**Hand-over after the visit to the diagnostic laboratories**

Their technicians put the same reagent into long rows of tubes and well plates. With an ordinary pipette they go back to the bottle for every dose. They want a manual repeating pipette with syringe tips: hand-held, no battery, filled once, then one equal dose for each press of the thumb.

What they need:

- 20,000 a year, each supplied with one disposable 5 mL syringe.
- Doses of 100, 200, 300, 400 and 500 µL, chosen on the instrument. The mean dose is to be within 1 % with water at 20 °C.
- At least 40 doses of 100 µL, or 7 of 500 µL, from one filling. They accept throwing the first dose away. No filling may end on a short dose.
- No more than 30 N on the thumb, and up to 500 doses on a busy day.
- No longer than 330 mm with the syringe on, because it is used under a cabinet shelf. No more than 110 g with the syringe empty.
- The tip must reach 40 mm down a tube with an 8 mm mouth.
- The syringe is changed without tools.
- Use at 15 to 40 °C. The handle is wiped with 70 % alcohol and never autoclaved.

It must also take the syringes that they already stock, up to 12.5 mL. These share one pattern, which no public standard covers:

- flange 24 mm across and 4.2 mm high, its top dished by 0.35 mm;
- barrel up to 19.6 mm in diameter;
- piston head 5.6 mm in diameter, with three V-grooves 0.9 mm deep at 2.5 mm pitch;
- with the piston home, the top of its head stands 11 mm above the flange.

Our 5 mL syringe should follow the same pattern.

The maker is a moulder of laboratory ware. Assembly is by hand, and the bench has one powered screwdriver, set for one size of screw.

The designer's answer:

**A hundred microlitres as a length**

The five doses are multiples of 100 µL, so I want one unit of piston travel that gives 100 µL. A bore of 11.28 mm has an area of π/4 × 11.28² = 99.9 mm², so 1 mm of travel is one unit and 5 mL takes 50 mm.

An 8 mm bore would need 100 mm of travel. The extra 50 mm of barrel alone would take a 300 mm instrument to 350 mm, past the 330 mm limit. A 16 mm bore would shorten the syringe, but each unit would be only 0.5 mm, which halves the room for any catch to find its place.

**Steps that timing errors can't shift**

The thumb needs a drive that grips the piston going down and lets go coming up. A clamp on a smooth rod is simple, but it grips wherever it happens to close. A closing error of 0.25 mm would be 25 % of the smallest dose.

I use a rack of 49 teeth at 1 mm pitch and a pawl. The pawl may enter almost anywhere within the pitch above its tooth; the dose is still a whole number of teeth.

The worst load comes from a blocked nozzle. Of the thumb's 30 N, the return spring takes at least 8 N while the pawl drives, which leaves 22 N. At the crest of a tooth 0.65 mm deep, 0.7 mm thick at its root and loaded over 3 mm, that gives 22 × 0.65 / (3 × 0.7²/6) = 58 MPa. The rack is PPS with 40 % glass, which breaks at about 190 MPa, so it holds even if the sharp root doubles that stress. It also shrinks little over its length. The pawl is hardened 420 stainless, for 500 strokes a day. Its pivot lies 5.45 mm inboard of its nose, so load pulls it into the tooth.

**Five doses from one stroke**

I could set the dose with a screw that limits the button's stroke. The button would then stand at a different height for each dose, and the screw could stop between two teeth.

Instead the stroke is always 8.5 mm and always ends on the same ledge. The pawl starts inside a sleeve, which keeps it off the rack. The sleeve is part of the dial, and its lower edge has five steps, 1 mm and 72° apart. A higher step releases the pawl one tooth sooner, so the last 1 to 5 mm of the stroke do the work. A sprung 3 mm ball clicks into five notches under the dial.

**Fillings that divide evenly**

The smallest count that 1, 2, 3, 4 and 5 all divide is 60 teeth, which is 6 mL. A 5 mL syringe can't hold it.

So the filling changes with the dose. The dial's sleeve also carries five stops, which a post on the carriage meets at the top of its travel. They end the filling at 50, 49, 49, 49 and 46 mm. The last millimetre is a reserve that no tooth drives, and the rest is always a whole number of doses.

**Filling without growing taller**

A pull rod through the top is the obvious way to fill, but when full it would stand 50 mm higher, at about 350 mm. I put a slider on the front of the grip. It runs in a slot and is snapped to the rack.

**Holding the rack between doses**

As the pawl returns, it clicks back over the teeth and tries to lift the rack. A second pawl would hold it, but would have to be released for every filling.

A sprung shoe at the back of the carriage is enough. Its spring has a rate of 1.8 N/mm and is compressed by 4 mm, so it presses with 7.3 N. Even at a friction of only 0.2 on shoe and rails, that holds the rack with 2 × 7.3 × 0.2 = 2.9 N, while the pawl's light spring lifts it with less than 1 N. The shoe's force also keeps the rack's wings on two rails in the body, which takes out the play.

**Two grips on one syringe**

The flange slides in from the front onto a ledge. A U-shaped leaf of 0.3 mm stainless spring strip presses it down and clicks into its dish. A screwed collar would hold harder, but adds turns to every change.

The piston's head goes between two ribbed jaws. A rigid slot would need clearance to let the head in, and 0.1 mm of it is 10 µL at each change of direction. The jaws are springy, and a forked lever squeezes them shut. Once the carriage rises, the body's front wall keeps the lever closed.

**Light, slippery and wiped with alcohol**

The grip's wall is about 88 mm round at mid-thickness, 2.6 mm thick on average and 140 mm long, or 32 cm³ before the openings are cut. That is 34 g in ABS and 86 g in aluminium, and aluminium would break the 110 g limit. Body and cap are therefore ABS.

Dial, button, slider, carriage, lever and shoe are acetal, which slides well and hardly swells. The button's stem has 0.15 to 0.24 mm of radial gap at the cap's top, while 20 K of warming adds only about 0.01 mm to its radius. The pawl carrier is glass-filled PBT, for stiffness. The barrel is clear polypropylene and the piston HDPE, with a thin lip as the only seal.

**What the tools ask of the shapes**

At 20,000 a year all the plastic pieces except the film chart are injection moulded.

- The body needs a long core with 0.5° of draft. The rails' narrow lands have none, so that the rack runs parallel.
- The dial carries cam steps, fill stops and button ledge in one piece, which keeps the tolerance chain short.
- Carrier and carriage are webs and ribs, not blocks.
- The pawl has one flat outline and is metal injection moulded.
- The leaf is stamped and formed, the volume chart die-cut from film, and the springs coiled.

Bought parts are one 3 mm ball, a 1.5 × 10 dowel pin, a 2 × 16 grooved pin and four 2.2 × 8 tapping screws, all one size for the bench's driver.

**Order at the bench**

1. Screw the rack to the carriage, pin on the lever, and add the drag spring and shoe.
2. Slide this unit into the body through the foot, and snap the slider into the rack.
3. Put the detent's spring and ball into the head.
4. Pin the pawl and its spring into the carrier, and push the carrier up into the dial's sleeve, which shuts the pin in. Add return spring, cap, button, screw and button insert.
5. Lower this drive into the body, press in the cap's pegs and drive two screws.
6. Snap in the leaf spring and stick on the chart. Fit the syringe with its piston home.

**Check against the brief**

- **Five doses:** met, 1 to 5 teeth a stroke.
- **Mean dose within 1 %:** to be tested by weighing. The nominal area is 0.07 % low, and a bore held to ±0.02 mm adds 0.35 %.
- **Doses from a filling:** met. After the discarded one there are 48, 23, 15, 11 and 8.
- **No short dose:** missed. The last dose is whole if the dial is set before filling and the slider is pushed right up to its stop. If the filling ends sooner or the dose is changed part-way through, the last dose can be short. Before release, the head needs a lock that stops the button from starting down when the rack has fewer teeth left than the set dose takes. Still to be worked out is how it compares the rack's height with the dial's setting, closely enough to tell one 1 mm tooth from the next, and how it holds the button against a thumb's 30 N. The model still lacks this lock.
- **Thumb force of 30 N:** to be tested. At the end of the stroke I expect about 11 N from the return spring, 4 N from the lip and 4 N from the shoe and rails, or 19 N.
- **500 doses a day:** to be tested for wear of pawl, rack and lip.
- **Length:** met, 299.6 mm.
- **Mass:** met, about 90 g.
- **Reach:** met. The nozzle is 45 mm long and at most 5.6 mm across.
- **Change without tools:** met. The leaf's hold on the flange, estimated at 11 N, is to be tested.
- **Stocked syringes:** met at flange, barrel and piston head up to 12.5 mL. The flange's groove is 24.4 mm wide and the barrel's opening 20.2 mm. With the slider down, the jaws take a head whose top stands 11 mm above the flange. Our 5 mL syringe has the pattern's flange, piston head and head height. The largest are still to be tested, because their piston rods must pass between the leaf's arms, 15.8 mm apart. If a rod is wider, the leaf needs narrower arms.
- **15 to 40 °C and alcohol:** to be tested. ABS can craze where it is stressed, and the screw bosses and pressed pegs are the places to watch.

I accept three more weak spots. The dial turns all the way round only with the slider at least 5 mm down. There is no valve, so only the 1.2 mm nozzle opening keeps the liquid in. About 0.13 mL, by estimate, stays in the tip.

design.py (build123d, millimetres) builds the pieces and their assembly, and ends with product, the parts list, where each made piece names the folder of its shop programs. Its other words: bodies: what moves as one, the first standing still; joins: how the copies of a body hold; joints: a tree, each at 0 in the pose drawn; after: joints that move first; holds_by: the pair that keeps a setting, or hand, or load; flexible: thin and springy; stops: copies that meet at the end of a range; loops: pins that close a linkage; followers: pushed along until they touch; springs: their two ends; order: each copy with the way it comes from, and how far; show: about six seconds of the product at work; stands: false if it is held, hung or bolted down; comes_out: pulls right out; along: threaded on before the wire is fixed; bends: pressed aside as the other moves; yearly: how many are made in a year; spec: the ratings, loads, sizes and flows of such a product; aside: pushed off its place meanwhile; fills: oil, gas, sand, potting or vacuum in a vessel, not drawn; tolerances: datums, sizes and fits that matter, by piece. Part 1 of 2:

FILE: design.py
from math import atan2, cos, degrees, radians, sin, sqrt, tan

from build123d import *


DRAFT = 0.6
BORE_DRAFT = 0.5  # on the body's long core and the dial's sleeve
FIT = 0.2  # play of a moulded spigot in its socket

# Dosing: one tooth is a fiftieth of the syringe
PITCH, TEETH, SETTINGS, STROKE = 1, 49, 5, 8.5
FILL = (TEETH + 1) * PITCH  # 5 mL; the last millimetre is a reserve, so that the last dose is whole

# Heights over the nozzle's tip, at which the pieces have their origins
BODY_Z = 107
PISTON_Z = 97.1  # a slider that is right down has the piston home
CARRIAGE_Z = 183  # the lever's pivot
STOP_Z = 201.5  # where the dial stops the carriage at setting 1
SLIDER_Z = 256
PAWL_Z = 224
CARRIER_Z = 232
DECK_Z = 269.4
BUTTON_Z = 288.4

# Body, from the foot's sole
GRIP_R, FRONT, CORNER_R, FLANK = 13.6, -17.5, 3.5, 14
WALL = 2  # at the top of the bore
FOOT_R, FOOT_H, FOOT_FRONT = 15.7, 13.5, -7.4
LEDGE_H, LEDGE_BACK, LEDGE_FRONT, GROOVE_TOP = 3.8, 10.5, -6.2, 9.6
LEDGE_R = 10.1  # passes the 19.6 barrel of a 12.5 mL syringe, the largest that takes no adapter
ROOF = 8.55  # at its back the groove is lower, and stops the flange spring short of yielding
SIDE_WINDOW, BACK_WINDOW, BACK_POST = (-5.5, 2.6), 6.4, 9
OPENING_LOW, OPENING_HIGH = 31.5, 37.5
SLOT_W, LOWER_SLOT_TOP, SLOT_BOTTOM, SLOT_TOP, EDGE_R = 8.5, 72, 91.5, 151, 0.5
GRIP_GROOVES, GROOVE_PITCH, FIRST_GROOVE, GROOVE_ARC = 16, 6.1, 56.5, 216
CHART_Z, CHART_H, CHART_ARC, CHART_T, CHART_R = 15, 34.5, 192, 0.125, 13.3
FLARE_Z, RIM_Z, RIM_H = 149, 160.3, 3
RIM_R, RIM_Y, HOOK_R, HOOK_Y = 21, -1.3, 13, 16.5
DECK = DECK_Z - BODY_Z
MOUTH = (14.8, -16.8, 7)  # radius, front and corner of the opening under the dial
CAP_SCREWS, BOSS_R, BOSS_H = [(-3.2, 18.9), (3.2, 18.9)], 2.4, 3.3
CAP_PEGS, PEG_R, PEG_L, PEG_PRESS = [(-14.6, -11.1), (14.6, -11.1)], 0.75, 2.4, 0.03
RAIL_Y, RAIL_TOP, RAIL_LAND = -14.4, 115, 0.5
JOURNAL_R, JOURNAL_TOP = 11.03, 105

# Cap and dial, from the deck
CAP_R, CAP_TAIL_R, CAP_TAIL_Y, CAP_H, CAP_WALL, CAP_SLOPE = 19.2, 16, 9, 10, 1.6, 22
SILL, WINDOW_ANGLE, SCOOP = 2.4, 48, 0.9
DIAL_R, DIAL_H, DIAL_WAIST, DIAL_RIBS = 16.3, 7.7, 1.4, 45
SLEEVE_R, SLEEVE_WALL, HUB_R, LEDGE_T, END_PLAY = 10.8, 1, 10, 2, 0.2
CAM_LEAD = 1.7  # from a tooth up to its cam step: the nose comes in 0.6 over the tooth, and 0.43 to 0.75 with the play either way
DETENT_R, DETENT_DEPTH, DETENT_FLANK = 15.2, 1, 55

# Button, from the underside of its head
STEM_R, HEAD_R, HEAD_CONE, HEAD_H, FLUTES, INSERT_H = 5.85, 9.5, 4, 8.2, 40, 3
KEY_W, KEY_R, SOCKET_H, BEAD_R, BEAD, BEAD_Z = 2, 6.9, 3.5, 7.8, 0.33, 3

# Pawl and carrier
PAWL_Y, PAWL_W, NOSE_DROP, PAWL_SEAT, RAMP, RAMP_ANGLE = -6.8, 3, 16.5, 5.5, 3.5, 22
PAWL_SWING, PAWL_OVER = 9.1, 3  # into a tooth, and on from there to take up the play of rack, sleeve and carrier
CARRIER_R, CARRIER_H, WEB_Y, ROD, ROD_KEY = 9.32, 18.5, -1.5, (4.4, 4), 1.1
LANDING_Z = PAWL_Z - NOSE_DROP - STROKE  # where every stroke leaves the pawl's nose

# Rack, from its screw
RACK_W, WINGS_W, RACK_FRONT, ROOT_Y, CREST_Y, TOOTH_LAND = 8.2, 12, -15.1, -12.35, -11.7, 0.15
RACK_FOOT, FOOT_BACK, RACK_HEAD_Y, RACK_SEAT_Y = 7.2, -11, -13, -12.7

# Slider, from its top
SLIDER_W, SLIDER_H, SLIDER_Y, THUMB_Y, THUMB_H = 13, 23, -23.4, -28.4, 4.2
PRONG_X, PRONG_T, PRONG_H, PRONG_GAP, BARB = 3, 1.1, 5.8, 0.6, 0.45

# Carriage and lever, from the pivot
CARRIAGE_W, CARRIAGE_R, CARRIAGE_BACK, CARRIAGE_TOP, DRAG_Z, RACK_SCREW = 10.2, 10.2, 9.9, 14, 9.5, 8.5
LEG_W, LEG_FRONT, POST_X, POST_Y = 3, 5.8, (4.6, 6.8), (-10.6, -7.6)
JAW_BOTTOM, JAW_FRONT, JAW_BACK, JAW_ROOT, JAW_LEAF, JAW_LEAD = -16.5, -4, 4.6, -3, 1.2, (0.6, 1.5)
CLICK_Y, CLICK_TOP, CLICK_BOTTOM, CLICK_FLANK = 1.5, -5.2, -14, 37
SQUEEZE, CLICK_LIFT, OPEN_LIFT = 0.35, 0.45, 0.3  # a cheek's spread when shut, more to unlatch, and to leave the open rest
SHOE_R, SHOE_L, SHOE_FLOOR, SHOE_TRAVEL = 3, 7, 1.5, 0.9
FORK_W, FORK_GAP, FORK_FRONT, FORK_BACK, LEVER_SWING = 14, 10.6, -13.3, 4, 60
CHEEK_ROOT, SLIT = -10.5, 1
HANDLE_W, HANDLE_TOP, LEVER_WALL = 7.8, -10.7, 1.6
HANDLE_BACK = [(FORK_FRONT, JAW_BOTTOM), (-27.8, -32.6)]
HANDLE_GRIP = [(-20.3, HANDLE_TOP), (-23.2, -21), (-29.4, -27.6)]
RACK_Z = CARRIAGE_Z + RACK_SCREW

# Syringe; no public standard covers its flange and piston head
BORE_R, BARREL_R, NOZZLE_L, FLANGE_R, FLANGE_H = 5.64, 6.5, 45.5, 12, 4.2
FIRST_TICK, TICK_PITCH, TICKS, TICK_DEPTH = 47.7, 10, 6, 0.1
LIP_PRESS, ROD_R, PISTON_L = 0.06, 5.25, 78.9
LIP_T, LIP_L, NOSE_L, THROAT, DISH_R, DISH = 0.38, 2.2, 20, (1.7, 0.95), 10.7, 0.35
PISTON_HEAD_R, RING_DEPTH, RING_ROOT, RING_PITCH, RINGS = 2.8, 0.9, 0.3, 2.5, 3
FLANGE_Z = BODY_Z + LEDGE_H + FLANGE_H

# Flange spring, from the flange's top
LEAF_T, LEAF_W, LEAF_BEND, LEAF_TAB, LEAF_FREE = 0.3, 2.8, 1.2, 6, 9  # free: degrees bent further than it sits
LEAF_TIP, LEAF_BELLY, LEAF_BACK = (-7, 1.28), (4.5, -DISH), (11.7, 0.24)  # (y, z) on its underside
LEAF_SLOPE = degrees(atan2(LEAF_TIP[1] - LEAF_BELLY[1], LEAF_BELLY[0] - LEAF_TIP[0]))
EAR_AT, EAR_W, EAR_X, EAR_L, EAR_ANGLE = -6.1, 2.8, 12.3, 3.8, 79  # at: along the arm, from the belly
TOE_X, TOE_W = 12.3, 1.5

# Springs, balls, pins and screws
RETURN_SPRING = dict(wire=0.7, outer=8, active_coils=10, free_length=40, fitted_length=28)
SMALL_SPRING = dict(wire=0.3, outer=2.8, active_coils=4, free_length=5.9, fitted_length=3.9)
DRAG_SPRING = dict(wire=0.5, outer=4, active_coils=7, free_length=13, fitted_length=9)
BALL_R, POCKET_R, PILOT_R, SCREW_L = 1.5, 1.6, 0.9, 8
PAWL_PIN, LEVER_PIN, PAWL_HOLE_R, EYE_R = (1.5, 10), (2, 16), 0.78, 1.08
BALL_SEAT = sqrt(BALL_R**2 - (SMALL_SPRING["outer"] / 2 - SMALL_SPRING["wire"]) ** 2) + SMALL_SPRING["fitted_length"]
DETENT_BALL_Z = DECK_Z + DETENT_DEPTH - BALL_R / sin(radians(DETENT_FLANK))
DRAG_AT, PAWL_SPRING_Z = CARRIAGE_Z + DRAG_Z, PAWL_Z - PAWL_SEAT
SHOE_Y = JOURNAL_R - (BODY_Z + JOURNAL_TOP - DRAG_AT + SHOE_R) * tan(radians(DRAFT))
DRAG_SEAT_Y = SHOE_Y - SHOE_FLOOR - DRAG_SPRING["fitted_length"]
SPRING_TOP_Z = CARRIER_Z + LEDGE_T + RETURN_SPRING["fitted_length"]
BUTTON_SCREW_Z = SPRING_TOP_Z + SOCKET_H + 1.8
CAP_SCREW_Z = DECK_Z + BOSS_H + 1.5

UP = (Align.CENTER, Align.CENTER, Align.MIN)
DOWN = (Align.CENTER, Align.CENTER, Align.MAX)


def lean(height, angle=DRAFT):
    return height * tan(radians(angle))


def around(radius, azimuth):
    """A point in plan; the azimuth runs from the front by way of the right side."""
    return Vector(radius * sin(radians(azimuth)), -radius * cos(radians(azimuth)))


def turned(points, arc=360, middle=180):
    """The outline (r, z) revolved about z, through an arc whose middle lies at that azimuth."""
    with BuildPart() as part:
        with BuildSketch(Plane.XZ.rotated((0, 0, middle - arc / 2 - 90 if arc < 360 else 0))):
            Polygon(*points, align=None)
        revolve(axis=Axis.Z, revolution_arc=arc)
    return part.part


def prism(plane, points, amount, taper=0, both=False):
    with BuildPart() as part:
        with BuildSketch(plane):
            Polygon(*points, align=None)
        extrude(amount=amount, dir=plane.z_dir, taper=taper, both=both)
    return part.part


def span(u0, u1, v0, v1):
    return [(u0, v0), (u1, v0), (u1, v1), (u0, v1)]


def facing_front(y):
    """The plane (x, z) at y; its normal points to the front."""
    return Plane.XZ.offset(-y)


def grip_points(radius=GRIP_R, front=FRONT, corner=CORNER_R):
    """The right half of the grip's section: flat front, corner, flank and round back."""
    turn, slant = 90 - FLANK, radians(FLANK)
    centre = Vector((radius - corner + (front + corner) * sin(slant)) / cos(slant), front + corner)
    nose = [centre + around(corner, a) for a in (0, turn / 2, turn)]
    back = [around(radius, a) for a in (turn, 105, 135, 180)]
    return [Vector(0, front), *nose, (nose[-1] + back[0]) / 2, *back]


def egg_points(radius, y, tail, tail_y):
    """The right half of an egg: a circle at the front and a smaller one at the back, joined by an arc."""
    side = ((tail_y - y) ** 2 + radius**2 - tail**2) / (2 * (radius - tail))
    sweep = degrees(atan2(tail_y - y, side - radius))
    front = [Vector(0, y) + around(radius, a) for a in (0, 20, 35, 50, 70, 90)]
    return [*front, *(Vector(radius - side, y) + around(side, 90 + a) for a in (sweep / 2, sweep)), Vector(0, tail_y + tail)]


def section(half, z):
    """A face at z, bounded by arcs and lines through a half outline and its mirror image."""
    ring = [Vector(p.X, p.Y, z) for p in half[1:]] + [Vector(-p.X, p.Y, z) for p in half[-2::-1]]
    runs = [(ring[k], ring[k + 1], ring[(k + 2) % len(ring)]) for k in range(0, len(ring), 2)]
    return Face(Wire(Edge.make_line(a, c) if (a + c - b * 2).length < 1e-6 else Edge.make_three_point_arc(a, b, c) for a, b, c in runs))


def cap_outline(inset, z=0):
    return section(egg_points(CAP_R - inset, 0, CAP_TAIL_R - inset, CAP_TAIL_Y), z)


def u_shape(radius, front, z0, z1, splay):
    """Round at the back and open toward the front, where its sides splay by that angle."""
    touch = around(radius, 90 + splay)
    mouth = touch.X + lean(touch.Y - front, splay)
    with BuildPart() as part:
        with BuildSketch(Plane.XY.offset(z0)):
            with BuildLine():
                ThreePointArc(touch, (0, radius), (-touch.X, touch.Y))
                Polyline((-touch.X, touch.Y), (-mouth, front), (mouth, front), touch)
            make_face()
        extrude(amount=z1 - z0, dir=(0, 0, 1))
    return part.part


def body_bore():
    top = section(grip_points(GRIP_R - WALL, FRONT + WALL, CORNER_R - WALL), SLOT_TOP + 1)
    with BuildPart() as bore:
        extrude(top, amount=SLOT_TOP + 1 - ROOF, dir=(0, 0, -1), taper=BORE_DRAFT)
        loft([top, section(grip_points(*MOUTH), DECK)])
    return bore.part


def body_opening():
    """The side view of the opening through which the syringe goes in."""
    return [(FOOT_FRONT, -1), (FOOT_FRONT, OPENING_LOW), (FRONT + 3, OPENING_HIGH - 1), (FRONT - 1, OPENING_HIGH + 0.3), (FRONT - 1, -1)]


def body_slots():
    ends = ((OPENING_LOW, LOWER_SLOT_TOP), (SLOT_BOTTOM, SLOT_TOP))
    return [prism(facing_front(FRONT + 4), span(-SLOT_W / 2, SLOT_W / 2, low, high), 6) for low, high in ends]


def flange_groove(floor):
    knee, back = LEAF_BELLY[0] + 1.5, FOOT_R + 1
    side = [(FOOT_FRONT - 1, floor), (back, floor), (back, ROOF), (knee, ROOF), (-1.5, GROOVE_TOP), (FOOT_FRONT - 1, GROOVE_TOP)]
    return u_shape(FLANGE_R + 0.2, FOOT_FRONT - 1, floor, GROOVE_TOP, 3) & prism(Plane.YZ, side, back, both=True)


def make_body():
    grip, rim = grip_points(), egg_points(RIM_R, RIM_Y, HOOK_R, HOOK_Y)
    flare = [((1 - cos(radians(a))) / (1 - cos(radians(75))), sin(radians(a)) / sin(radians(75))) for a in range(0, 76, 15)]
    with BuildPart() as foot:
        add(u_shape(FOOT_R, FOOT_FRONT, 0, FOOT_H, -4))
        for level, radius in ((-1, 1.8), (0, 0.8)):
            fillet(foot.edges().filter_by_position(Axis.Y, FOOT_FRONT + 0.1, FOOT_R).group_by(Axis.Z)[level], radius)
        fillet(foot.faces().sort_by(Axis.Y)[0].edges(), 0.6)
    with BuildPart() as body:
        # Head: the grip flares out into the rim and the finger hook
        extrude(section(rim, RIM_Z), amount=RIM_H, dir=(0, 0, 1))
        fillet(body.edges().group_by(Axis.Z)[-1], 0.8)
        loft([section([g + (r - g) * out for g, r in zip(grip, rim)], FLARE_Z + (RIM_Z - FLARE_Z) * up) for out, up in flare])
        extrude(section(grip, GROOVE_TOP), amount=FLARE_Z - GROOVE_TOP, dir=(0, 0, 1))
        add(foot.part)
        extrude(cap_outline(-0.15, DECK), amount=2, dir=(0, 0, 1), mode=Mode.SUBTRACT)
        add(body_bore(), mode=Mode.SUBTRACT)
        # Coring of the hook, screw bosses and the detent's pocket
        add(turned([(16.55, DECK + 1), (16.6, DECK - 2.8), (21.1, DECK - 1.8), (21.15, DECK + 1)], 84), mode=Mode.SUBTRACT)
        with Locations([(x, y, DECK) for x, y in CAP_SCREWS]):
            Cone(BOSS_R + 0.25, BOSS_R + 0.2, 3, align=DOWN)
        with Locations([(x, y, DECK + BOSS_H) for x, y in CAP_SCREWS]):
            Cone(BOSS_R + 0.05, BOSS_R, BOSS_H, align=DOWN)
            Cone(PILOT_R - 0.1, PILOT_R + 0.05, SCREW_L - 0.9, align=DOWN, mode=Mode.SUBTRACT)
        add(prism(Plane.XY.offset(DECK), span(-2.6, 2.6, DETENT_R - 2.6, DETENT_R - 0.6), -8.5, -DRAFT))
        with Locations((0, DETENT_R, DECK)):
            Cone(2.6, 2.55, 4, align=DOWN)
            Cone(POCKET_R - 0.1, POCKET_R, DECK_Z - DETENT_BALL_Z + BALL_SEAT, rotation=(0, 0, -90), align=DOWN, mode=Mode.SUBTRACT)
        with Locations((0, CAP_TAIL_Y + CAP_TAIL_R, DECK)):
            Box(3.6, 1.6, 2, align=UP, mode=Mode.SUBTRACT)  # relief for the cap's gate
        # Hexagonal sockets, whose flats grip the cap's pegs
        with BuildSketch(Plane.XY.offset(DECK)), Locations(CAP_PEGS):
            RegularPolygon(PEG_R - PEG_PRESS, 6, major_radius=False)
        extrude(amount=-PEG_L - 0.2, mode=Mode.SUBTRACT)
        # Two rails with narrow, undrafted lands, draw-polished in the core; the drag spring holds the rack's wings on them without play
        inner, outer = SLOT_W / 2, SLOT_W / 2 + RAIL_LAND
        rail = prism(facing_front(RAIL_Y), [(inner, OPENING_LOW), (outer + lean(RAIL_TOP - OPENING_LOW), OPENING_LOW), (outer, RAIL_TOP), (inner, RAIL_TOP)], 2)
        add([rail, rail.mirror(Plane.YZ)])
        # Three low ribs end as the bearing of the dial's sleeve, at its cam; the back one is the drag shoe's track
        rib = prism(Plane.XY.offset(JOURNAL_TOP), span(-0.6, 0.6, -JOURNAL_R - 1.2, -JOURNAL_R), ROOF - JOURNAL_TOP, -DRAFT)
        with PolarLocations(0, 3, start_angle=60):
            add(rib)
        # The rack's channel in the bridge between the slots
        channel = span(-SLOT_W / 2, SLOT_W / 2, RACK_FRONT - 0.15, RAIL_Y + 1)
        add(prism(Plane.XY.offset(LOWER_SLOT_TOP), channel, SLOT_BOTTOM - LOWER_SLOT_TOP, -DRAFT), mode=Mode.SUBTRACT)
        # Front: the opening for the syringe and the two slots
        add([prism(Plane.YZ, body_opening(), FOOT_R + 1, both=True), *body_slots()], mode=Mode.SUBTRACT)
        skin, cut = section(grip, 0).outer_wire(), body.edges(Select.LAST).filter_by_position(Axis.Z, FOOT_H, FLARE_Z, (False, False))
        fillet([e for e in cut if all(skin.distance_to((p.X, p.Y, 0)) < 0.1 for p in (e @ 0, e @ 1))], EDGE_R)
        # Foot: a groove over a ledge takes the 24 mm flange of a dispenser tip
        add(flange_groove(LEDGE_H), mode=Mode.SUBTRACT)
        with Locations((0, LEDGE_BACK - LEDGE_R)):
            add(u_shape(LEDGE_R, FRONT, -1, LEDGE_H, 1), mode=Mode.SUBTRACT)
        mouth = [(FOOT_FRONT - 1, -1), (LEDGE_FRONT, -1), (LEDGE_FRONT, LEDGE_H - 0.7), (LEDGE_FRONT + 1.5, LEDGE_H), (FOOT_FRONT - 1, LEDGE_H)]
        add(prism(Plane.YZ, mouth, 15, both=True) & flange_groove(-1), mode=Mode.SUBTRACT)
        catch, low, high = LEAF_BELLY[0] + EAR_AT - EAR_W / 2 - lean(EAR_L, LEAF_SLOPE), LEDGE_H + 0.15, GROOVE_TOP - 0.15
        plan = [(FLANGE_R - 0.2, catch), (FLANGE_R + 1.4, catch), (FOOT_R, SIDE_WINDOW[0]), (FOOT_R, SIDE_WINDOW[1]), (FLANGE_R - 0.2, SIDE_WINDOW[1] - 0.2)]
        windows = [prism(Plane.XY.offset(low), plan, high - low), prism(Plane.YZ.offset(BACK_POST / 2), span(BACK_WINDOW, FOOT_R + 1, low, high), FOOT_R, -DRAFT)]
        add(windows + [w.mirror(Plane.YZ) for w in windows], mode=Mode.SUBTRACT)
        # Back: grip grooves and the chart's recess
        groove = turned([(GRIP_R - 0.7, -0.25), (GRIP_R + 0.5, -0.85), (GRIP_R + 0.5, 0.85), (GRIP_R - 0.7, 0.25)], GROOVE_ARC)
        with Locations([(0, 0, FIRST_GROOVE + k * GROOVE_PITCH) for k in range(GRIP_GROOVES)]):
            add(groove, mode=Mode.SUBTRACT)
        low, high = CHART_Z - 0.2, CHART_Z + CHART_H + 0.2
        add(turned([(CHART_R, low), (GRIP_R + 0.1, low - 0.2), (GRIP_R + 0.1, high + 0.2), (CHART_R, high)], CHART_ARC + 3), mode=Mode.SUBTRACT)
    return body.part


def make_chart():
    with BuildPart() as chart:
        add(turned(span(CHART_R, CHART_R + CHART_T, 0, CHART_H), CHART_ARC))
        fillet(chart.edges().group_by(SortBy.LENGTH)[0], 0.8)
    return chart.part


def cap_room():
    """The cap's hollow, less the screw bosses."""
    height = DIAL_H + END_PLAY + 0.3
    with BuildPart() as room:
        extrude(cap_outline(CAP_WALL), amount=height, dir=(0, 0, 1), taper=CAP_SLOPE)
        with Locations([(x, y, BOSS_H) for x, y in CAP_SCREWS]):
            Cone(BOSS_R + 1, BOSS_R + 1.1, CAP_H, align=UP, mode=Mode.SUBTRACT)
        Cone(CAP_R - CAP_WALL - 0.05, CAP_R - CAP_WALL - 0.05 - lean(height, CAP_SLOPE), height, align=UP)
    return room.part


def cap_window():
    return prism(Plane.XY.offset(SILL), [(0, 0), around(60, -WINDOW_ANGLE), around(60, WINDOW_ANGLE)], DIAL_H + 0.15 - SILL, 10)


def make_cap():
    with BuildPart() as cap:
        extrude(cap_outline(0), amount=CAP_H, dir=(0, 0, 1), taper=CAP_SLOPE)
        fillet(cap.edges().group_by(Axis.Z)[-1], 3.5)
        add(cap_room(), mode=Mode.SUBTRACT)
        add(cap_window(), mode=Mode.SUBTRACT)
        # A scoop over the window lets the thumb at the dial, and its notch shows the setting
        add(turned([(STEM_R + 2, CAP_H + 0.2), (HUB_R, CAP_H - SCOOP), (CAP_R, CAP_H - SCOOP), (CAP_R, CAP_H + 0.2)], 2 * WINDOW_ANGLE - 4, 0), mode=Mode.SUBTRACT)
        for radius, arc in ((HUB_R + 3.3, 2 * WINDOW_ANGLE - 14), (HUB_R + 0.5, 34)):
            add(turned(span(radius, CAP_R, DIAL_H, CAP_H), arc, 0), mode=Mode.SUBTRACT)
        # Two rings: the outer is the dial's journal, the inner guides and keys the stem
        add(turned([(HUB_R - 0.5, SILL), (HUB_R - 0.2, SILL + 0.4), (HUB_R - 0.13, CAP_H - 1.5), (HUB_R - 1.4, CAP_H - 1.5), (HUB_R - 1.3, SILL)]))
        add(turned([(0, SILL), (STEM_R + 1.35, SILL), (STEM_R + 1.45, CAP_H - 1.5), (0, CAP_H - 1.5)]))
        add(turned([(0, 0), (STEM_R + 0.25, 0), (STEM_R + 0.15, CAP_H), (0, CAP_H)]), mode=Mode.SUBTRACT)
        add(prism(Plane.XY, span(-KEY_W / 2 - 0.2, KEY_W / 2 + 0.2, 0, KEY_R + 0.9), CAP_H, DRAFT), mode=Mode.SUBTRACT)
        # The dial bears up on one pad, right beside the screws, so that it doesn't prise the front
        add(turned(span(HUB_R + 2.5, DIAL_R, DIAL_H + END_PLAY, CAP_H - 1), 40))
        with Locations(CAP_PEGS):
            add(turned([(0, -PEG_L), (PEG_R - 0.25, -PEG_L), (PEG_R, 0.3 - PEG_L), (PEG_R, 0), (0, 0)]))
        with Locations([(x, y, CAP_SCREW_Z - DECK_Z) for x, y in CAP_SCREWS]):
            Cone(2.3, 2.4, CAP_H, align=UP, mode=Mode.SUBTRACT)
            Cylinder(1.25, 2, align=DOWN, mode=Mode.SUBTRACT)
    return cap.part


def make_dial():
    sector, settings = 360 / SETTINGS, range(1, SETTINGS + 1)
    stops = [STOP_Z - TEETH % teeth * PITCH - DECK_Z for teeth in settings]
    bottom = min(stops)
    ledge, web, inner = CARRIER_Z - DECK_Z, DIAL_H - 1.6, SLEEVE_R - SLEEVE_WALL
    top_r = DIAL_R - lean(DIAL_H - SILL, CAP_SLOPE)
    with BuildPart() as dial:
        add(turned([
            (inner, bottom), (SLEEVE_R, bottom), (SLEEVE_R + lean(web - bottom, BORE_DRAFT), web), (top_r - 1.3, web),
            (DIAL_R - 1.6, 0), (DIAL_R, 0), (DIAL_R + 0.03, DIAL_WAIST), (DIAL_R, SILL), (top_r, DIAL_H), (HUB_R, DIAL_H),
            (HUB_R - lean(DIAL_H - ledge - LEDGE_T), ledge + LEDGE_T), (3.2, ledge + LEDGE_T), (3.2, ledge),
            (inner - lean(ledge - bottom), ledge)]))
        # Grip ribs
        with PolarLocations(DIAL_R + 0.25, DIAL_RIBS, start_angle=-90), Locations(Pos(0, 0, SILL) * Rot(0, -CAP_SLOPE, 0)):
            Cylinder(0.75, DIAL_H, align=UP, mode=Mode.SUBTRACT)
        # On top, as many ticks as the setting drives teeth
        for teeth in settings:
            with Locations(Pos(0, 0, DIAL_H) * Rot(0, 0, (1 - teeth) * sector) * Pos(0, -HUB_R - 1.7)), GridLocations(1.2, 0, teeth, 1):
                Box(0.6, 2, 0.8, mode=Mode.SUBTRACT)
        # Each cam step frees the pawl one tooth sooner; the stop beside it ends the filling at a whole number of doses
        for teeth, stop in zip(settings, stops):
            for edge, aside in ((LANDING_Z + teeth * PITCH + CAM_LEAD - DECK_Z, 0), (stop, sector / 2)):
                wedge = [(0, 0), *(around(SLEEVE_R + 2, (1 - teeth) * sector + aside + side * sector / 4) for side in (-1, 1))]
                add(prism(Plane.XY.offset(edge), wedge, bottom - 1 - edge, -1), mode=Mode.SUBTRACT)
        # Detent notches
        half = lean(2 * DETENT_DEPTH, DETENT_FLANK)
        with PolarLocations(0, SETTINGS, start_angle=90):
            add(prism(Plane.YZ.offset(DETENT_R), [(-half, -DETENT_DEPTH), (half, -DETENT_DEPTH), (0, DETENT_DEPTH)], 2, both=True), mode=Mode.SUBTRACT)
    return dial.part


def rod_outline(play=0):
    """The carrier's rod in plan; two cut corners let it into the button one way only."""
    x, y = ROD[0] / 2 + play, ROD[1] / 2 + play
    return [(x, y), (-x, y), (-x, ROD_KEY - y), (ROD_KEY - x, -y), (x - ROD_KEY, -y), (x, ROD_KEY - y)]


def make_button():
    end = CARRIER_Z + LEDGE_T + STROKE - BUTTON_Z
    seat, floor = SPRING_TOP_Z - BUTTON_Z, BUTTON_SCREW_Z - BUTTON_Z
    pocket = RETURN_SPRING["outer"] / 2 + 0.15
    with BuildPart() as button:
        add(turned([
            (pocket + lean(seat - end), end), (STEM_R + lean(end), end), (STEM_R, 0), (HEAD_R - 1.6, 0), (HEAD_R - 0.4, HEAD_CONE),
            (HEAD_R - 0.05, HEAD_CONE), (HEAD_R, HEAD_H), (BEAD_R, HEAD_H), (BEAD_R - BEAD, HEAD_H - 0.7),
            (BEAD_R - BEAD, HEAD_H - BEAD_Z + BEAD), (BEAD_R, HEAD_H - BEAD_Z), (BEAD_R, HEAD_CONE + 0.3),
            (BEAD_R - 1.3, 1.7), (pocket, 1.7), (pocket - lean(1.7 - floor), floor), (1.25, floor), (1.25, seat), (pocket, seat)]))
        fillet(button.edges().filter_by(GeomType.CIRCLE).filter_by(lambda e: abs(e.radius - HEAD_R + 1.6) < 0.01), 1)
        with Locations((0, 0, HEAD_CONE)), PolarLocations(HEAD_R + 0.05, FLUTES, start_angle=180 / FLUTES):
            Cone(0.42, 0.36, HEAD_H - HEAD_CONE + 0.1, align=UP, mode=Mode.SUBTRACT)
        # The key that runs in the cap, and the socket for the carrier's rod
        add(prism(Plane.XY.offset(0.5), span(-KEY_W / 2, KEY_W / 2, STEM_R - 1, KEY_R), -20, DRAFT))
        add(prism(Plane.XY.offset(seat), rod_outline(FIT / 2), SOCKET_H), mode=Mode.SUBTRACT)
        add(prism(Plane.XY.offset(seat), rod_outline(FIT / 2 + 0.4), 0.7, 30), mode=Mode.SUBTRACT)
    return button.part


def make_insert():
    rim, neck, end = HEAD_R - 0.3, BEAD_R - BEAD - 0.03, -BEAD_Z - 1
    with BuildPart() as insert:
        with BuildSketch(Plane.XZ):
            with BuildLine():
                shoulder = RadiusArc((rim, 0), (rim - 2.8, INSERT_H - 0.45), -3.2)
                TangentArc((0, INSERT_H), shoulder @ 1, tangent=(1, 0))
                Polyline((0, INSERT_H), (0, 1), (neck - 1, 0.6), (neck - 0.9, end), (neck - 0.05, end), (neck, 0), (rim, 0))
            make_face()
        revolve(axis=Axis.Z)
        # Two slit tongues snap under the button's bead; their sloping catches let go when a blade prises at the notch
        barb = [(neck - 0.5, end), (neck - 0.05, end), (BEAD_R, -BEAD_Z - 0.2), (BEAD_R, -BEAD_Z), (neck - 0.5, BEAD_R - neck + 0.5 - BEAD_Z)]
        add([turned(barb, 40, azimuth) for azimuth in (-90, 90)])
        with GridLocations(0, 5.6, 1, 2):
            Box(2 * rim, 1.2, -end, align=DOWN, mode=Mode.SUBTRACT)
        with Locations((0, rim, 0)):
            Box(3, 2.4, 0.6, align=UP, mode=Mode.SUBTRACT)
    return insert.part


def carrier_slit():
    return prism(facing_front(WEB_Y), span(-PAWL_W / 2 - 0.1, PAWL_W / 2 + 0.1, -CARRIER_H - 1, -2), 10, -DRAFT)


def make_carrier():
    half = [(CARRIER_R + 1, 0), (CARRIER_R + 1, -2), (4.1, -2), (4.1, 2 - CARRIER_H), (CARRIER_R + 1, 2 - CARRIER_H), (CARRIER_R + 1, -CARRIER_H)]
    pivot, rod = PAWL_Z - CARRIER_Z, SPRING_TOP_Z + SOCKET_H - CARRIER_Z
    with BuildPart() as carrier:
        add(prism(Plane.XZ, half + [(-x, z) for x, z in half[::-1]], CARRIER_R + 1, DRAFT, both=True))
        Cone(CARRIER_R + lean(CARRIER_H), CARRIER_R, CARRIER_H, align=DOWN, mode=Mode.INTERSECT)
        add(carrier_slit(), mode=Mode.SUBTRACT)
        add(prism(facing_front(WEB_Y + 2), span(-1.8, 1.8, 2 - CARRIER_H, -2), -10, -DRAFT), mode=Mode.SUBTRACT)
        add(prism(Plane.XY.offset(-1), rod_outline(), rod + 1))
        chamfer(carrier.edges().group_by(Axis.Z)[-1], 0.3)
        with Locations((0, 0, rod)):
            Cylinder(PILOT_R, SCREW_L - 1.2, align=DOWN, mode=Mode.SUBTRACT)
        with Locations(facing_front(WEB_Y) * Pos(0, pivot - PAWL_SEAT)):
            Cone(1, 0.8, 1.6, align=UP)
        with Locations(Plane.YZ * Pos(PAWL_Y, pivot)):
            Cylinder(PAWL_HOLE_R, 2 * CARRIER_R, mode=Mode.SUBTRACT)
    return carrier.part


def make_pawl():
    """Drawn as it stands in a tooth; its heel meets the carrier's web only after the overtravel."""
    nose, heel = ROOT_Y + 0.1 - PAWL_Y, WEB_Y - PAWL_Y - lean(5, PAWL_OVER)
    ramp = (nose + RAMP, -NOSE_DROP + TOOTH_LAND + lean(RAMP, RAMP_ANGLE))
    outline = [(nose, -NOSE_DROP), (-0.8, -NOSE_DROP), (0.6, -14.5), (1.6, -3), (2.4, 1), (heel, 3), (heel, 5), (2, 5), (0, 4), (-1.9, 1.2), (-1.9, -2), ramp, (nose, TOOTH_LAND - NOSE_DROP)]
    seat = WEB_Y - SMALL_SPRING["fitted_length"] - PAWL_Y
    with BuildPart() as pawl:
        with BuildSketch(Plane.YZ):
            Polygon(*outline, align=None)
            with Locations(Rot(0, 0, -PAWL_SWING) * Pos(seat, -PAWL_SEAT)):
                Rectangle(3, SMALL_SPRING["outer"] + 0.3, align=(Align.MIN, Align.CENTER), mode=Mode.SUBTRACT)
            Circle(PAWL_HOLE_R, mode=Mode.SUBTRACT)
        extrude(amount=PAWL_W / 2, both=True)
    return pawl.part


def make_rack():
    top, slider = BODY_Z + SLOT_TOP - RACK_Z, SLIDER_Z - RACK_Z
    faces = [LANDING_Z - RACK_Z + k * PITCH for k in range(1, TEETH + 1)]
    teeth = [p for z in faces for p in ((ROOT_Y, z - PITCH + 0.3), (CREST_Y, z - TOOTH_LAND), (CREST_Y, z), (ROOT_Y, z))]
    foot = [(RACK_FRONT, -RACK_FOOT / 2), (FOOT_BACK, -RACK_FOOT / 2), (FOOT_BACK, RACK_FOOT / 2), (ROOT_Y, RACK_FOOT / 2)]
    mullion = PRONG_X - PRONG_T - BARB - 0.1
    with BuildPart() as rack:
        add(prism(Plane.YZ, foot + teeth + [(ROOT_Y, top), (RACK_FRONT, top)], RACK_W / 2, both=True))
        # The wings run on the body's rails
        add(prism(facing_front(RACK_HEAD_Y), span(-WINGS_W / 2, WINGS_W / 2, -RACK_FOOT / 2, top), RACK_HEAD_Y - RAIL_Y))
        # The slider snaps into two windows; between them the pawl idles on a smooth track once the teeth are used up
        low, high = slider - PRONG_H - 0.1, slider + 0.05
        window = [prism(facing_front(ROOT_Y), span(mullion, PRONG_X + 0.05, low, high), 3), prism(facing_front(ROOT_Y), span(mullion, RACK_W, low, high), ROOT_Y - RACK_HEAD_Y)]
        add(window + [w.mirror(Plane.YZ) for w in window], mode=Mode.SUBTRACT)
        with Locations(facing_front(RACK_SEAT_Y)):
            Cylinder(2.3, 3, align=UP, mode=Mode.SUBTRACT)
            Cylinder(1.25, 3, align=DOWN, mode=Mode.SUBTRACT)
    return rack.part


def make_slider():
    back, wall = FRONT - 0.2, 1.7
    floor = SLIDER_Y + wall
    heel, stop_bottom = BODY_Z + SLOT_TOP - 0.6 - SLIDER_Z, BODY_Z + SLOT_BOTTOM + FILL - SLIDER_Z
    inner, catch, tip = PRONG_X - PRONG_T, RACK_HEAD_Y + 0.1, CREST_Y - 0.15
    with BuildPart() as slider:
        with BuildSketch(facing_front(back)) as plan:
            Rectangle(SLIDER_W, SLIDER_H, align=(Align.CENTER, Align.MAX))
            fillet(plan.vertices().group_by(Axis.Y)[0], 4.5)
            fillet(plan.vertices().group_by(Axis.Y)[-1], 1.5)
        extrude(amount=back - THUMB_Y, taper=1)
        with BuildSketch(Plane.YZ) as scoop:
            Polygon((THUMB_Y, 0.1 - THUMB_H), (THUMB_Y, -2 * SLIDER_H), (SLIDER_Y, -2 * SLIDER_H), (SLIDER_Y, -THUMB_H), align=None)
            fillet(scoop.vertices().group_by(Axis.X)[-1].sort_by(Axis.Y)[-1], 3.2)
        extrude(amount=SLIDER_W, both=True, mode=Mode.SUBTRACT)
        fillet(slider.edges().filter_by_position(Axis.Y, THUMB_Y, SLIDER_Y + 0.01).filter_by(
            lambda e: e.center().Y < THUMB_Y + 0.01 or e.center().Z < -THUMB_H + 0.2 and (abs(e.center().X) > 1 or e.center().Z < 1 - SLIDER_H)), 1.1)
        with Locations([Plane.YZ * Pos(SLIDER_Y + 0.4, -9.2 - 2.1 * k) for k in range(6)]):
            Cylinder(0.8, SLIDER_W - 4)
        # Hollow back
        with BuildSketch(facing_front(back)) as hollow:
            with Locations((0, -SLIDER_H / 2)):
                Rectangle(SLIDER_W - 2 * wall, SLIDER_H - 2 * wall)
            fillet(hollow.vertices().group_by(Axis.Y)[0], 4.5 - wall)
        extrude(amount=back - floor, taper=1, mode=Mode.SUBTRACT)
        for x0, x1 in ((-4.7, -3.6), (-1.6, 1.6), (3.6, 4.7)):
            add(prism(facing_front(floor + 0.5), span(x0, x1, -3.2, -1.9), 4, DRAFT), mode=Mode.SUBTRACT)
        # The tongue, on a rib from wall to wall, meets the slot's lower end; the prongs spring clear of it, their barbs snap behind the rack, and the heels bear on it
        for half, top, end in ((SLIDER_W / 2 - 1, 0.2 - PRONG_H, back), (SLOT_W / 2 - FIT / 2, -PRONG_H - PRONG_GAP, RACK_FRONT - 0.1)):
            add(prism(facing_front(floor - 0.1), span(-half, half, stop_bottom - 0.05, top), floor - 0.1 - end, DRAFT))
        barb = PRONG_X + BARB
        barbed = [(inner - 0.1, floor - 0.1), (barb + 0.1, floor - 0.1), (barb + 0.05, back), (PRONG_X, back), (PRONG_X, catch), (barb, catch), (barb, catch + 0.25), (PRONG_X - 0.3, tip), (inner, tip)]
        prong = [prism(Plane.XY.offset(-PRONG_H), barbed, PRONG_H - 0.1), prism(Plane.XY.offset(-1), span(inner, PRONG_X, FRONT + 0.6, RACK_FRONT - 0.05), heel + 1)]
        add(prong + [p.mirror(Plane.YZ) for p in prong])
    return slider.part


def piston_head(top, play=0):
    """The right outline (r, z) of the piston's head, downward from its top: V-grooves, whose flanks draw it into line from 0.8 off.
    With play it is the jaws' outline, which bears on the flanks alone."""
    outer, root = PISTON_HEAD_R + play, PISTON_HEAD_R - RING_DEPTH + play
    wide, narrow = RING_ROOT / 2 + RING_DEPTH + play, RING_ROOT / 2 + play
    rings = [top - k * RING_PITCH for k in range(1, RINGS + 1)]
    return [p for z in rings for p in ((outer, z + wide), (root, z + narrow), (root, z - narrow), (outer, z - wide))]


def jaw_seat():
    """The ribbed seat with its flared mouth, and the room that leaves each jaw hanging on a leaf."""
    top, outer = PISTON_Z + PISTON_L - CARRIAGE_Z, PISTON_HEAD_R + 0.08
    half = [(outer, top), *piston_head(top, 0.08), (outer, JAW_BOTTOM - 1)]
    leaf, back = CARRIAGE_W / 2 - JAW_LEAF, JAW_BACK + 0.5
    with BuildPart() as seat:
        add(turned([(0, top), *half, (0, JAW_BOTTOM - 1)], 180))
        add(prism(Plane.XZ, half + [(-x, z) for x, z in half[::-1]], 8))
        add(prism(facing_front(back), span(-0.8, 0.8, JAW_BOTTOM - 1, top), back, -DRAFT))
        add(prism(facing_front(back), span(-leaf, leaf, top - 0.2, JAW_ROOT), back + 8, -DRAFT))
        mouth = [(outer + 0.4, JAW_FRONT - 0.1), (outer - RING_DEPTH - 0.1, JAW_FRONT + 2.8)]
        add(prism(Plane.XY.offset(top), mouth + [(-x, y) for x, y in mouth[::-1]], JAW_BOTTOM - 1 - top))
    return seat.part


def ridge(depth, y, low, high):
    """A pair of blunt V-ridges along z, whose crests reach so deep into the jaws' flanks."""
    crest, base = CARRIAGE_W / 2 - depth, FORK_GAP / 2 + 0.2
    half = 0.3 + (base - crest) / tan(radians(CLICK_FLANK))
    right = prism(Plane.XY.offset(low), [(crest, y - 0.3), (base, y - half), (base, y + half), (crest, y + 0.3)], high - low)
    return [right, right.mirror(Plane.YZ)]


def make_carriage():
    half, lip, front, back = CARRIAGE_W / 2, RACK_SCREW - RACK_FOOT / 2 - 1.7, ROOT_Y + 0.1, CARRIAGE_BACK
    outline = [(JAW_FRONT, JAW_BOTTOM), (JAW_BACK, JAW_BOTTOM), (JAW_BACK, 0), (back, 5), (back, CARRIAGE_TOP), (front, CARRIAGE_TOP), (front, lip), (JAW_FRONT, JAW_ROOT)]
    floor, ceiling = JAW_ROOT + 1.8, CARRIAGE_TOP - 1.8
    hollow = [(JAW_FRONT + 0.6, floor), (2.8, floor), (2.8, 1), (back - 2.7, 5), (back - 2.7, ceiling), (FOOT_BACK + 1.8, ceiling), (FOOT_BACK + 1.8, lip)]
    pocket = prism(Plane.YZ.offset(1), hollow, half, -DRAFT)
    with BuildPart() as carriage:
        add(prism(Plane.YZ, outline, half, DRAFT, both=True))
        add([pocket, pocket.mirror(Plane.YZ)], mode=Mode.SUBTRACT)
        # The leg, which backs the jaws while a syringe is pushed in and locked, and the post that meets the dial's fill stops
        leg = [(LEG_FRONT, JAW_BOTTOM), (back - 0.4, JAW_BOTTOM), (back, JAW_BOTTOM + 1), (back, 5), (JAW_BACK - 0.5, 0), (JAW_BACK - 0.5, floor), (LEG_FRONT, floor)]
        add(prism(Plane.YZ, leg, LEG_W / 2, both=True))
        post = [(POST_X[0] - 1.6, CARRIAGE_TOP - 1), (POST_X[1], CARRIAGE_TOP - 1), (POST_X[1], STOP_Z - CARRIAGE_Z), (POST_X[0], STOP_Z - CARRIAGE_Z)]
        add(prism(facing_front(POST_Y[1]), post, POST_Y[1] - POST_Y[0]))
        # Bosses for the pivot, the drag shoe and the rack's screw
        boss = Plane.YZ.location * Cone(2.5, 2.45, half, align=UP, mode=Mode.PRIVATE)
        add([boss, boss.mirror(Plane.YZ)])
        with Locations(facing_front(back - 0.5) * Pos(0, DRAG_Z)):
            Cylinder(SHOE_R + 1.3, back + 1 - DRAG_SEAT_Y, align=UP)
        with Locations(facing_front(FOOT_BACK) * Pos(0, RACK_SCREW)):
            Cylinder(BOSS_R, DRAG_SEAT_Y - 1 - FOOT_BACK, align=DOWN)
        add(u_shape(CARRIAGE_R, front - 1, JAW_BOTTOM - 1, STOP_Z - CARRIAGE_Z + 1, -3), mode=Mode.INTERSECT)
        with Locations(facing_front(FOOT_BACK) * Pos(0, RACK_SCREW)):
            Box(RACK_W + FIT, RACK_FOOT + FIT, 3, align=UP, mode=Mode.SUBTRACT)
            Cylinder(PILOT_R, SCREW_L - 0.5, align=DOWN, mode=Mode.SUBTRACT)
        with Locations(Plane.YZ):
            Cylinder(LEVER_PIN[0] / 2, FORK_W, mode=Mode.SUBTRACT)
        for radius, start in ((SHOE_R + 0.08, SHOE_Y - SHOE_L - SHOE_TRAVEL - 0.2), (DRAG_SPRING["outer"] / 2 + 0.15, DRAG_SEAT_Y)):
            with Locations(Pos(0, start, DRAG_Z) * Rot(-90, 0, 0)):
                Cone(radius, radius + lean(SHOE_Y - start), SHOE_Y - start, align=UP, mode=Mode.SUBTRACT)
        # The jaws, with lead-ins for the fork's ridges, and grooves on whose front flanks the ridges draw the lever shut
        add(jaw_seat(), mode=Mode.SUBTRACT)
        lead = prism(Plane.XY.offset(JAW_BOTTOM), [(half - JAW_LEAD[0], JAW_FRONT), (half, JAW_FRONT), (half, JAW_FRONT + JAW_LEAD[1])], JAW_ROOT - 0.3 - JAW_BOTTOM)
        groove = ridge(CLICK_LIFT + 0.12, CLICK_Y + 0.12 / tan(radians(CLICK_FLANK)), JAW_BOTTOM, CLICK_TOP + 0.4)
        add([lead, lead.mirror(Plane.YZ), *groove], mode=Mode.SUBTRACT)
    return carriage.part


def make_shoe():
    """A cup over the drag spring; it is wider than the flange's groove, and so bridges that as the carriage goes in."""
    bore, face = DRAG_SPRING["outer"] / 2 + 0.1, SHOE_R - 0.8
    return turned([(0, 0), (face, 0), (SHOE_R - lean(SHOE_L), SHOE_R - face), (SHOE_R, SHOE_L), (bore + lean(SHOE_L), SHOE_L), (bore, SHOE_FLOOR), (0, SHOE_FLOOR)])


def narrowing(width, z, y0, y1):
    """A slab of that width at z, which narrows upward by the draft."""
    return prism(Plane.XY.offset(z), span(-width / 2, width / 2, y0, y1), 25, DRAFT)


def fork_gap():
    """The room for the jaws, and two slits that free the cheeks from the block which shuts the jaws' mouth."""
    half = [(FORK_GAP / 2 - SLIT, JAW_FRONT - 0.15), (FORK_GAP / 2 - SLIT, CHEEK_ROOT), (FORK_GAP / 2, CHEEK_ROOT), (FORK_GAP / 2, 10)]
    return prism(Plane.XY.offset(HANDLE_TOP), half + [(-x, y) for x, y in half[::-1]], -8, -DRAFT)


def make_lever():
    roof, sole = HANDLE_TOP - LEVER_WALL, HANDLE_BACK[1][1]
    with BuildPart() as handle:
        with BuildSketch(Plane.YZ) as side:
            with BuildLine():
                grip = ThreePointArc(*HANDLE_GRIP)
                Polyline(grip @ 1, ((grip @ 1).X - 0.2, sole), *HANDLE_BACK[::-1], (FORK_FRONT + 3, JAW_BOTTOM + 2), (FORK_FRONT + 3, HANDLE_TOP), grip @ 0)
            make_face()
            for corner, radius in ((grip @ 0, 2.5), (grip @ 1, 1.5), (((grip @ 1).X, sole), 1.1), (HANDLE_BACK[1], 1.1)):
                fillet(side.vertices().sort_by_distance(tuple(corner))[0], radius)
        extrude(amount=HANDLE_W, both=True)
        add(narrowing(HANDLE_W + 0.2, sole - 1, -40, 0), mode=Mode.INTERSECT)
        fillet([e for e in handle.edges() if abs(e.center().X) > 3 and e.center().Y < FORK_FRONT], 0.9)
        with Locations([Plane.YZ * Pos(grip @ u + (grip % u).cross(Vector(0, 0, -1)) * 0.6) for u in (0.2 + 0.095 * k for k in range(7))]):
            Cylinder(0.9, HANDLE_W - 2.4)
    with BuildPart() as channel:
        add(prism(Plane.YZ, [(FORK_FRONT - 0.3, roof), (-18.6, roof), (-19.7, -17), (-21.8, -22), (-24.7, -26), (-27, -28.2), (-27.1, sole - 1), (FORK_FRONT, sole - 1)], HANDLE_W, both=True))
        add(narrowing(HANDLE_W + 0.2 - 2 * LEVER_WALL, sole - 1, -40, 0), mode=Mode.INTERSECT)
    with BuildPart() as lever:
        # The fork, whose cheeks spring over the jaws and squeeze them onto the piston's head
        with BuildSketch(Plane.YZ):
            Polygon((FORK_FRONT, JAW_BOTTOM), (FORK_BACK, JAW_BOTTOM), (3.15, 0), (-2.8, 1.2), (-7.5, HANDLE_TOP), (FORK_FRONT + 0.1, HANDLE_TOP), align=None)
            Circle(3.1)
            Circle(EYE_R, mode=Mode.SUBTRACT)
        extrude(amount=FORK_W, both=True)
        add(narrowing(FORK_W, JAW_BOTTOM, -20, 10), mode=Mode.INTERSECT)
        add(handle.part)
        add([fork_gap(), channel.part], mode=Mode.SUBTRACT)
        add(prism(Plane.XY.offset(HANDLE_TOP), span(-FORK_GAP / 2, FORK_GAP / 2, -20, 10), 16, -DRAFT), mode=Mode.SUBTRACT)
        pocket = FORK_GAP / 2 - SLIT - 1.3
        add(prism(Plane.XY.offset(roof), span(-pocket, pocket, FORK_FRONT + LEVER_WALL, JAW_FRONT - LEVER_WALL), -6, -DRAFT), mode=Mode.SUBTRACT)
        # The nose that presses the head into its seat
        add(prism(Plane.XY.offset(CLICK_BOTTOM), span(-1.5, 1.5, JAW_FRONT - 0.5, -PISTON_HEAD_R), HANDLE_TOP - CLICK_BOTTOM))
        # Ridges: shut, they press in the jaws' grooves; open, their low upper ends have dropped off the jaws' front
        add(ridge(SQUEEZE + CLICK_LIFT, CLICK_Y, CLICK_BOTTOM, HANDLE_TOP) + ridge(OPEN_LIFT, CLICK_Y, HANDLE_TOP, CLICK_TOP))
    return lever.part


def make_barrel():
    floor, seat, top, dish = NOZZLE_L + 0.6, FLANGE_Z - FLANGE_H, FLANGE_Z, FLANGE_Z - DISH
    collar_r, collar = 8.7, FLANGE_Z - FLANGE_H - 3.2
    with BuildPart() as barrel:
        # The flange's top is a shallow dish, into which the flange spring clicks
        add(turned([
            (0.6, 0), (1.45, 0), (2.8, NOZZLE_L - 0.4), (BARREL_R, NOZZLE_L + 0.2), (BARREL_R, collar - 4), (BARREL_R + 0.4, collar - 3), (BARREL_R + 0.45, collar),
            (collar_r, collar), (collar_r + 0.08, dish - 1.1), (FLANGE_R - 1.2, dish - 1.1), (FLANGE_R - 1.15, seat), (FLANGE_R - 0.04, seat), (FLANGE_R, top - 0.6), (FLANGE_R - 0.5, top),
            (DISH_R + DISH, top), (DISH_R, dish), (collar_r - 1, dish), (collar_r - 1.08, collar + 1.1), (BORE_R + 0.4, collar + 1.1), (BORE_R, collar - 3),
            (BORE_R, floor + 0.9), (THROAT[0], floor), (THROAT[1], floor - NOSE_L)]))
        circles = barrel.edges().filter_by(GeomType.CIRCLE)
        fillet([e for e in circles if abs(e.radius - 1.45) < 0.01], 0.6)
        fillet([e for e in barrel.edges().filter_by(GeomType.CIRCLE) if abs(e.center().Z - NOZZLE_L - 0.2) < 0.01], 1.2)
        # Graduation, 1 mL a tick
        with Locations([(0, 0, FIRST_TICK + k * TICK_PITCH) for k in range(TICKS)]):
            add(turned(span(BARREL_R - TICK_DEPTH, BARREL_R + 0.1, -0.3, 0.3), 70, 108), mode=Mode.SUBTRACT)
        add(turned(span(BARREL_R - TICK_DEPTH, BARREL_R + 0.1, FIRST_TICK - 0.3, FIRST_TICK + (TICKS - 1) * TICK_PITCH + 0.3), 6, 72), mode=Mode.SUBTRACT)
    return barrel.part


def make_piston():
    lip, neck = BORE_R + LIP_PRESS, CARRIAGE_Z + JAW_BOTTOM - 1.1 - PISTON_Z
    with BuildPart() as piston:
        # A long nose fills the nozzle's throat; the thin sealing lip round it is drawn at its free size
        add(turned([
            (0, -NOSE_L - 0.9), (THROAT[1] - 0.15, -NOSE_L - 0.7), (THROAT[0] - 0.15, -0.9), (4.55, -0.25), (4.75, LIP_L), (5.05, LIP_L), (lip - LIP_T, 0),
            (lip - 0.08, 0), (lip, 0.1), (lip, 0.25), (5.05 + LIP_T + 0.05, LIP_L), (ROD_R, 3.2), (0, 3.2)]))
        # Cross-ribbed rod, collar and ringed head
        with Locations((0, 0, 3)):
            Box(1.5, 2 * ROD_R - 0.2, neck - 4, align=UP)
        add(prism(Plane.YZ, span(-0.75, 0.75, 2.5, neck - 0.5), ROD_R - 0.1, 1, both=True))
        add(turned([(0, PISTON_L), (PISTON_HEAD_R - 0.5, PISTON_L), (PISTON_HEAD_R, PISTON_L - 0.5), *piston_head(PISTON_L), (PISTON_HEAD_R, neck), (ROD_R, neck - 0.2), (ROD_R, neck - 1.3), (0, neck - 1.5)]))
    return piston.part

def make_flange_spring():
    """Its tips and its tab bear on the groove's roof; its belly presses the flange down, and sits against the rim of its dish."""
    mid, bend = LEAF_T / 2, LEAF_BEND + LEAF_T / 2
    drop = Vector(cos(radians(EAR_ANGLE)), -sin(radians(EAR_ANGLE))) * EAR_L
    arm = Pos(0, *LEAF_BELLY) * Rot(-LEAF_SLOPE, 0, 0)
    with BuildPart() as spring:
        with BuildSketch(Plane.YZ):
            with BuildLine():
                FilletPolyline(*[(y, z + mid) for y, z in (LEAF_TIP, LEAF_BELLY, LEAF_BACK)], radius=bend)
            trace(line_width=LEAF_T)
        extrude(amount=FLANGE_R + 1, both=True)
        # Toes at the tips centre it between the groove's sides, so that both ears stay caught when the syringe is out
        tab, toes = span(-LEAF_TAB / 2, LEAF_TAB / 2, 0, FLANGE_R), span(-TOE_X, TOE_X, -FLANGE_R, LEAF_TIP[0] + TOE_W)
        add(u_shape(DISH_R, -FLANGE_R, -1, 3, 0) + [prism(Plane.XY.offset(-1), lug, 4) for lug in (tab, toes)], mode=Mode.INTERSECT)
        add(u_shape(DISH_R - LEAF_W, -FLANGE_R, -1, 3, 0), mode=Mode.SUBTRACT)
        # Ears, which splay into the foot's side windows
        for side in (-1, 1):
            with BuildSketch(Plane(arm * facing_front(EAR_AT).location)):
                with BuildLine():
                    FilletPolyline((side * (DISH_R - 1), mid), (side * EAR_X, mid), (side * (EAR_X + drop.X), mid + drop.Y), radius=bend)
                trace(line_width=LEAF_T)
            extrude(amount=EAR_W / 2, both=True)
    return spring.part


def coil(wire, outer, fitted_length, **_):
    return turned(span(outer / 2 - wire, outer / 2, 0, fitted_length))


def make_return_spring():
    return coil(**RETURN_SPRING)


def make_small_spring():
    return coil(**SMALL_SPRING)


def make_drag_spring():
    return coil(**DRAG_SPRING)


def make_ball():
    with BuildPart() as ball:
        Sphere(BALL_R)
    return ball.part


def make_pin(d, length):
    edge = d / 10
    return turned([(0, 0), (d / 2 - edge, 0), (d / 2, edge), (d / 2, length - edge), (d / 2 - edge, length), (0, length)])


def make_grooved_pin(d, length):
    """ISO 8742: three grooves raise ridges on the middle third, to 0.15 over the diameter."""
    with BuildPart() as pin:
        add(make_pin(d, length))
        with Locations((0, 0, length / 2)), PolarLocations(d / 2 - 0.125, 3):
            Cylinder(0.2, length / 3)
    return pin.part


def make_screw():
    return turned([(0, -SCREW_L), (0.2, -SCREW_L), (1.1, 1.75 - SCREW_L), (1.1, 0), (2.1, 0), (2.1, 1.05), (1.4, 1.8), (0, 1.8)])


def dose(done, teeth):
    """One stroke: the idle travel, the pawl driving the rack by so many teeth, and the return, on which it clicks back over them."""
    return [{"move": {"press": STROKE - teeth * PITCH}, "seconds": 0.25},
            {"move": {"press": STROKE, "fill": -(done + teeth) * PITCH}, "seconds": 0.45},
            {"move": {"press": 0}, "seconds": 0.35}]


def act(name, joint, start, end, grip, at, by, curve):
    return {"act": name, "joint": joint, "from": start, "to": end, "grip": grip, "at": at, "hold": "Body-1", "by": by, "curve": curve, "source": "worked"}
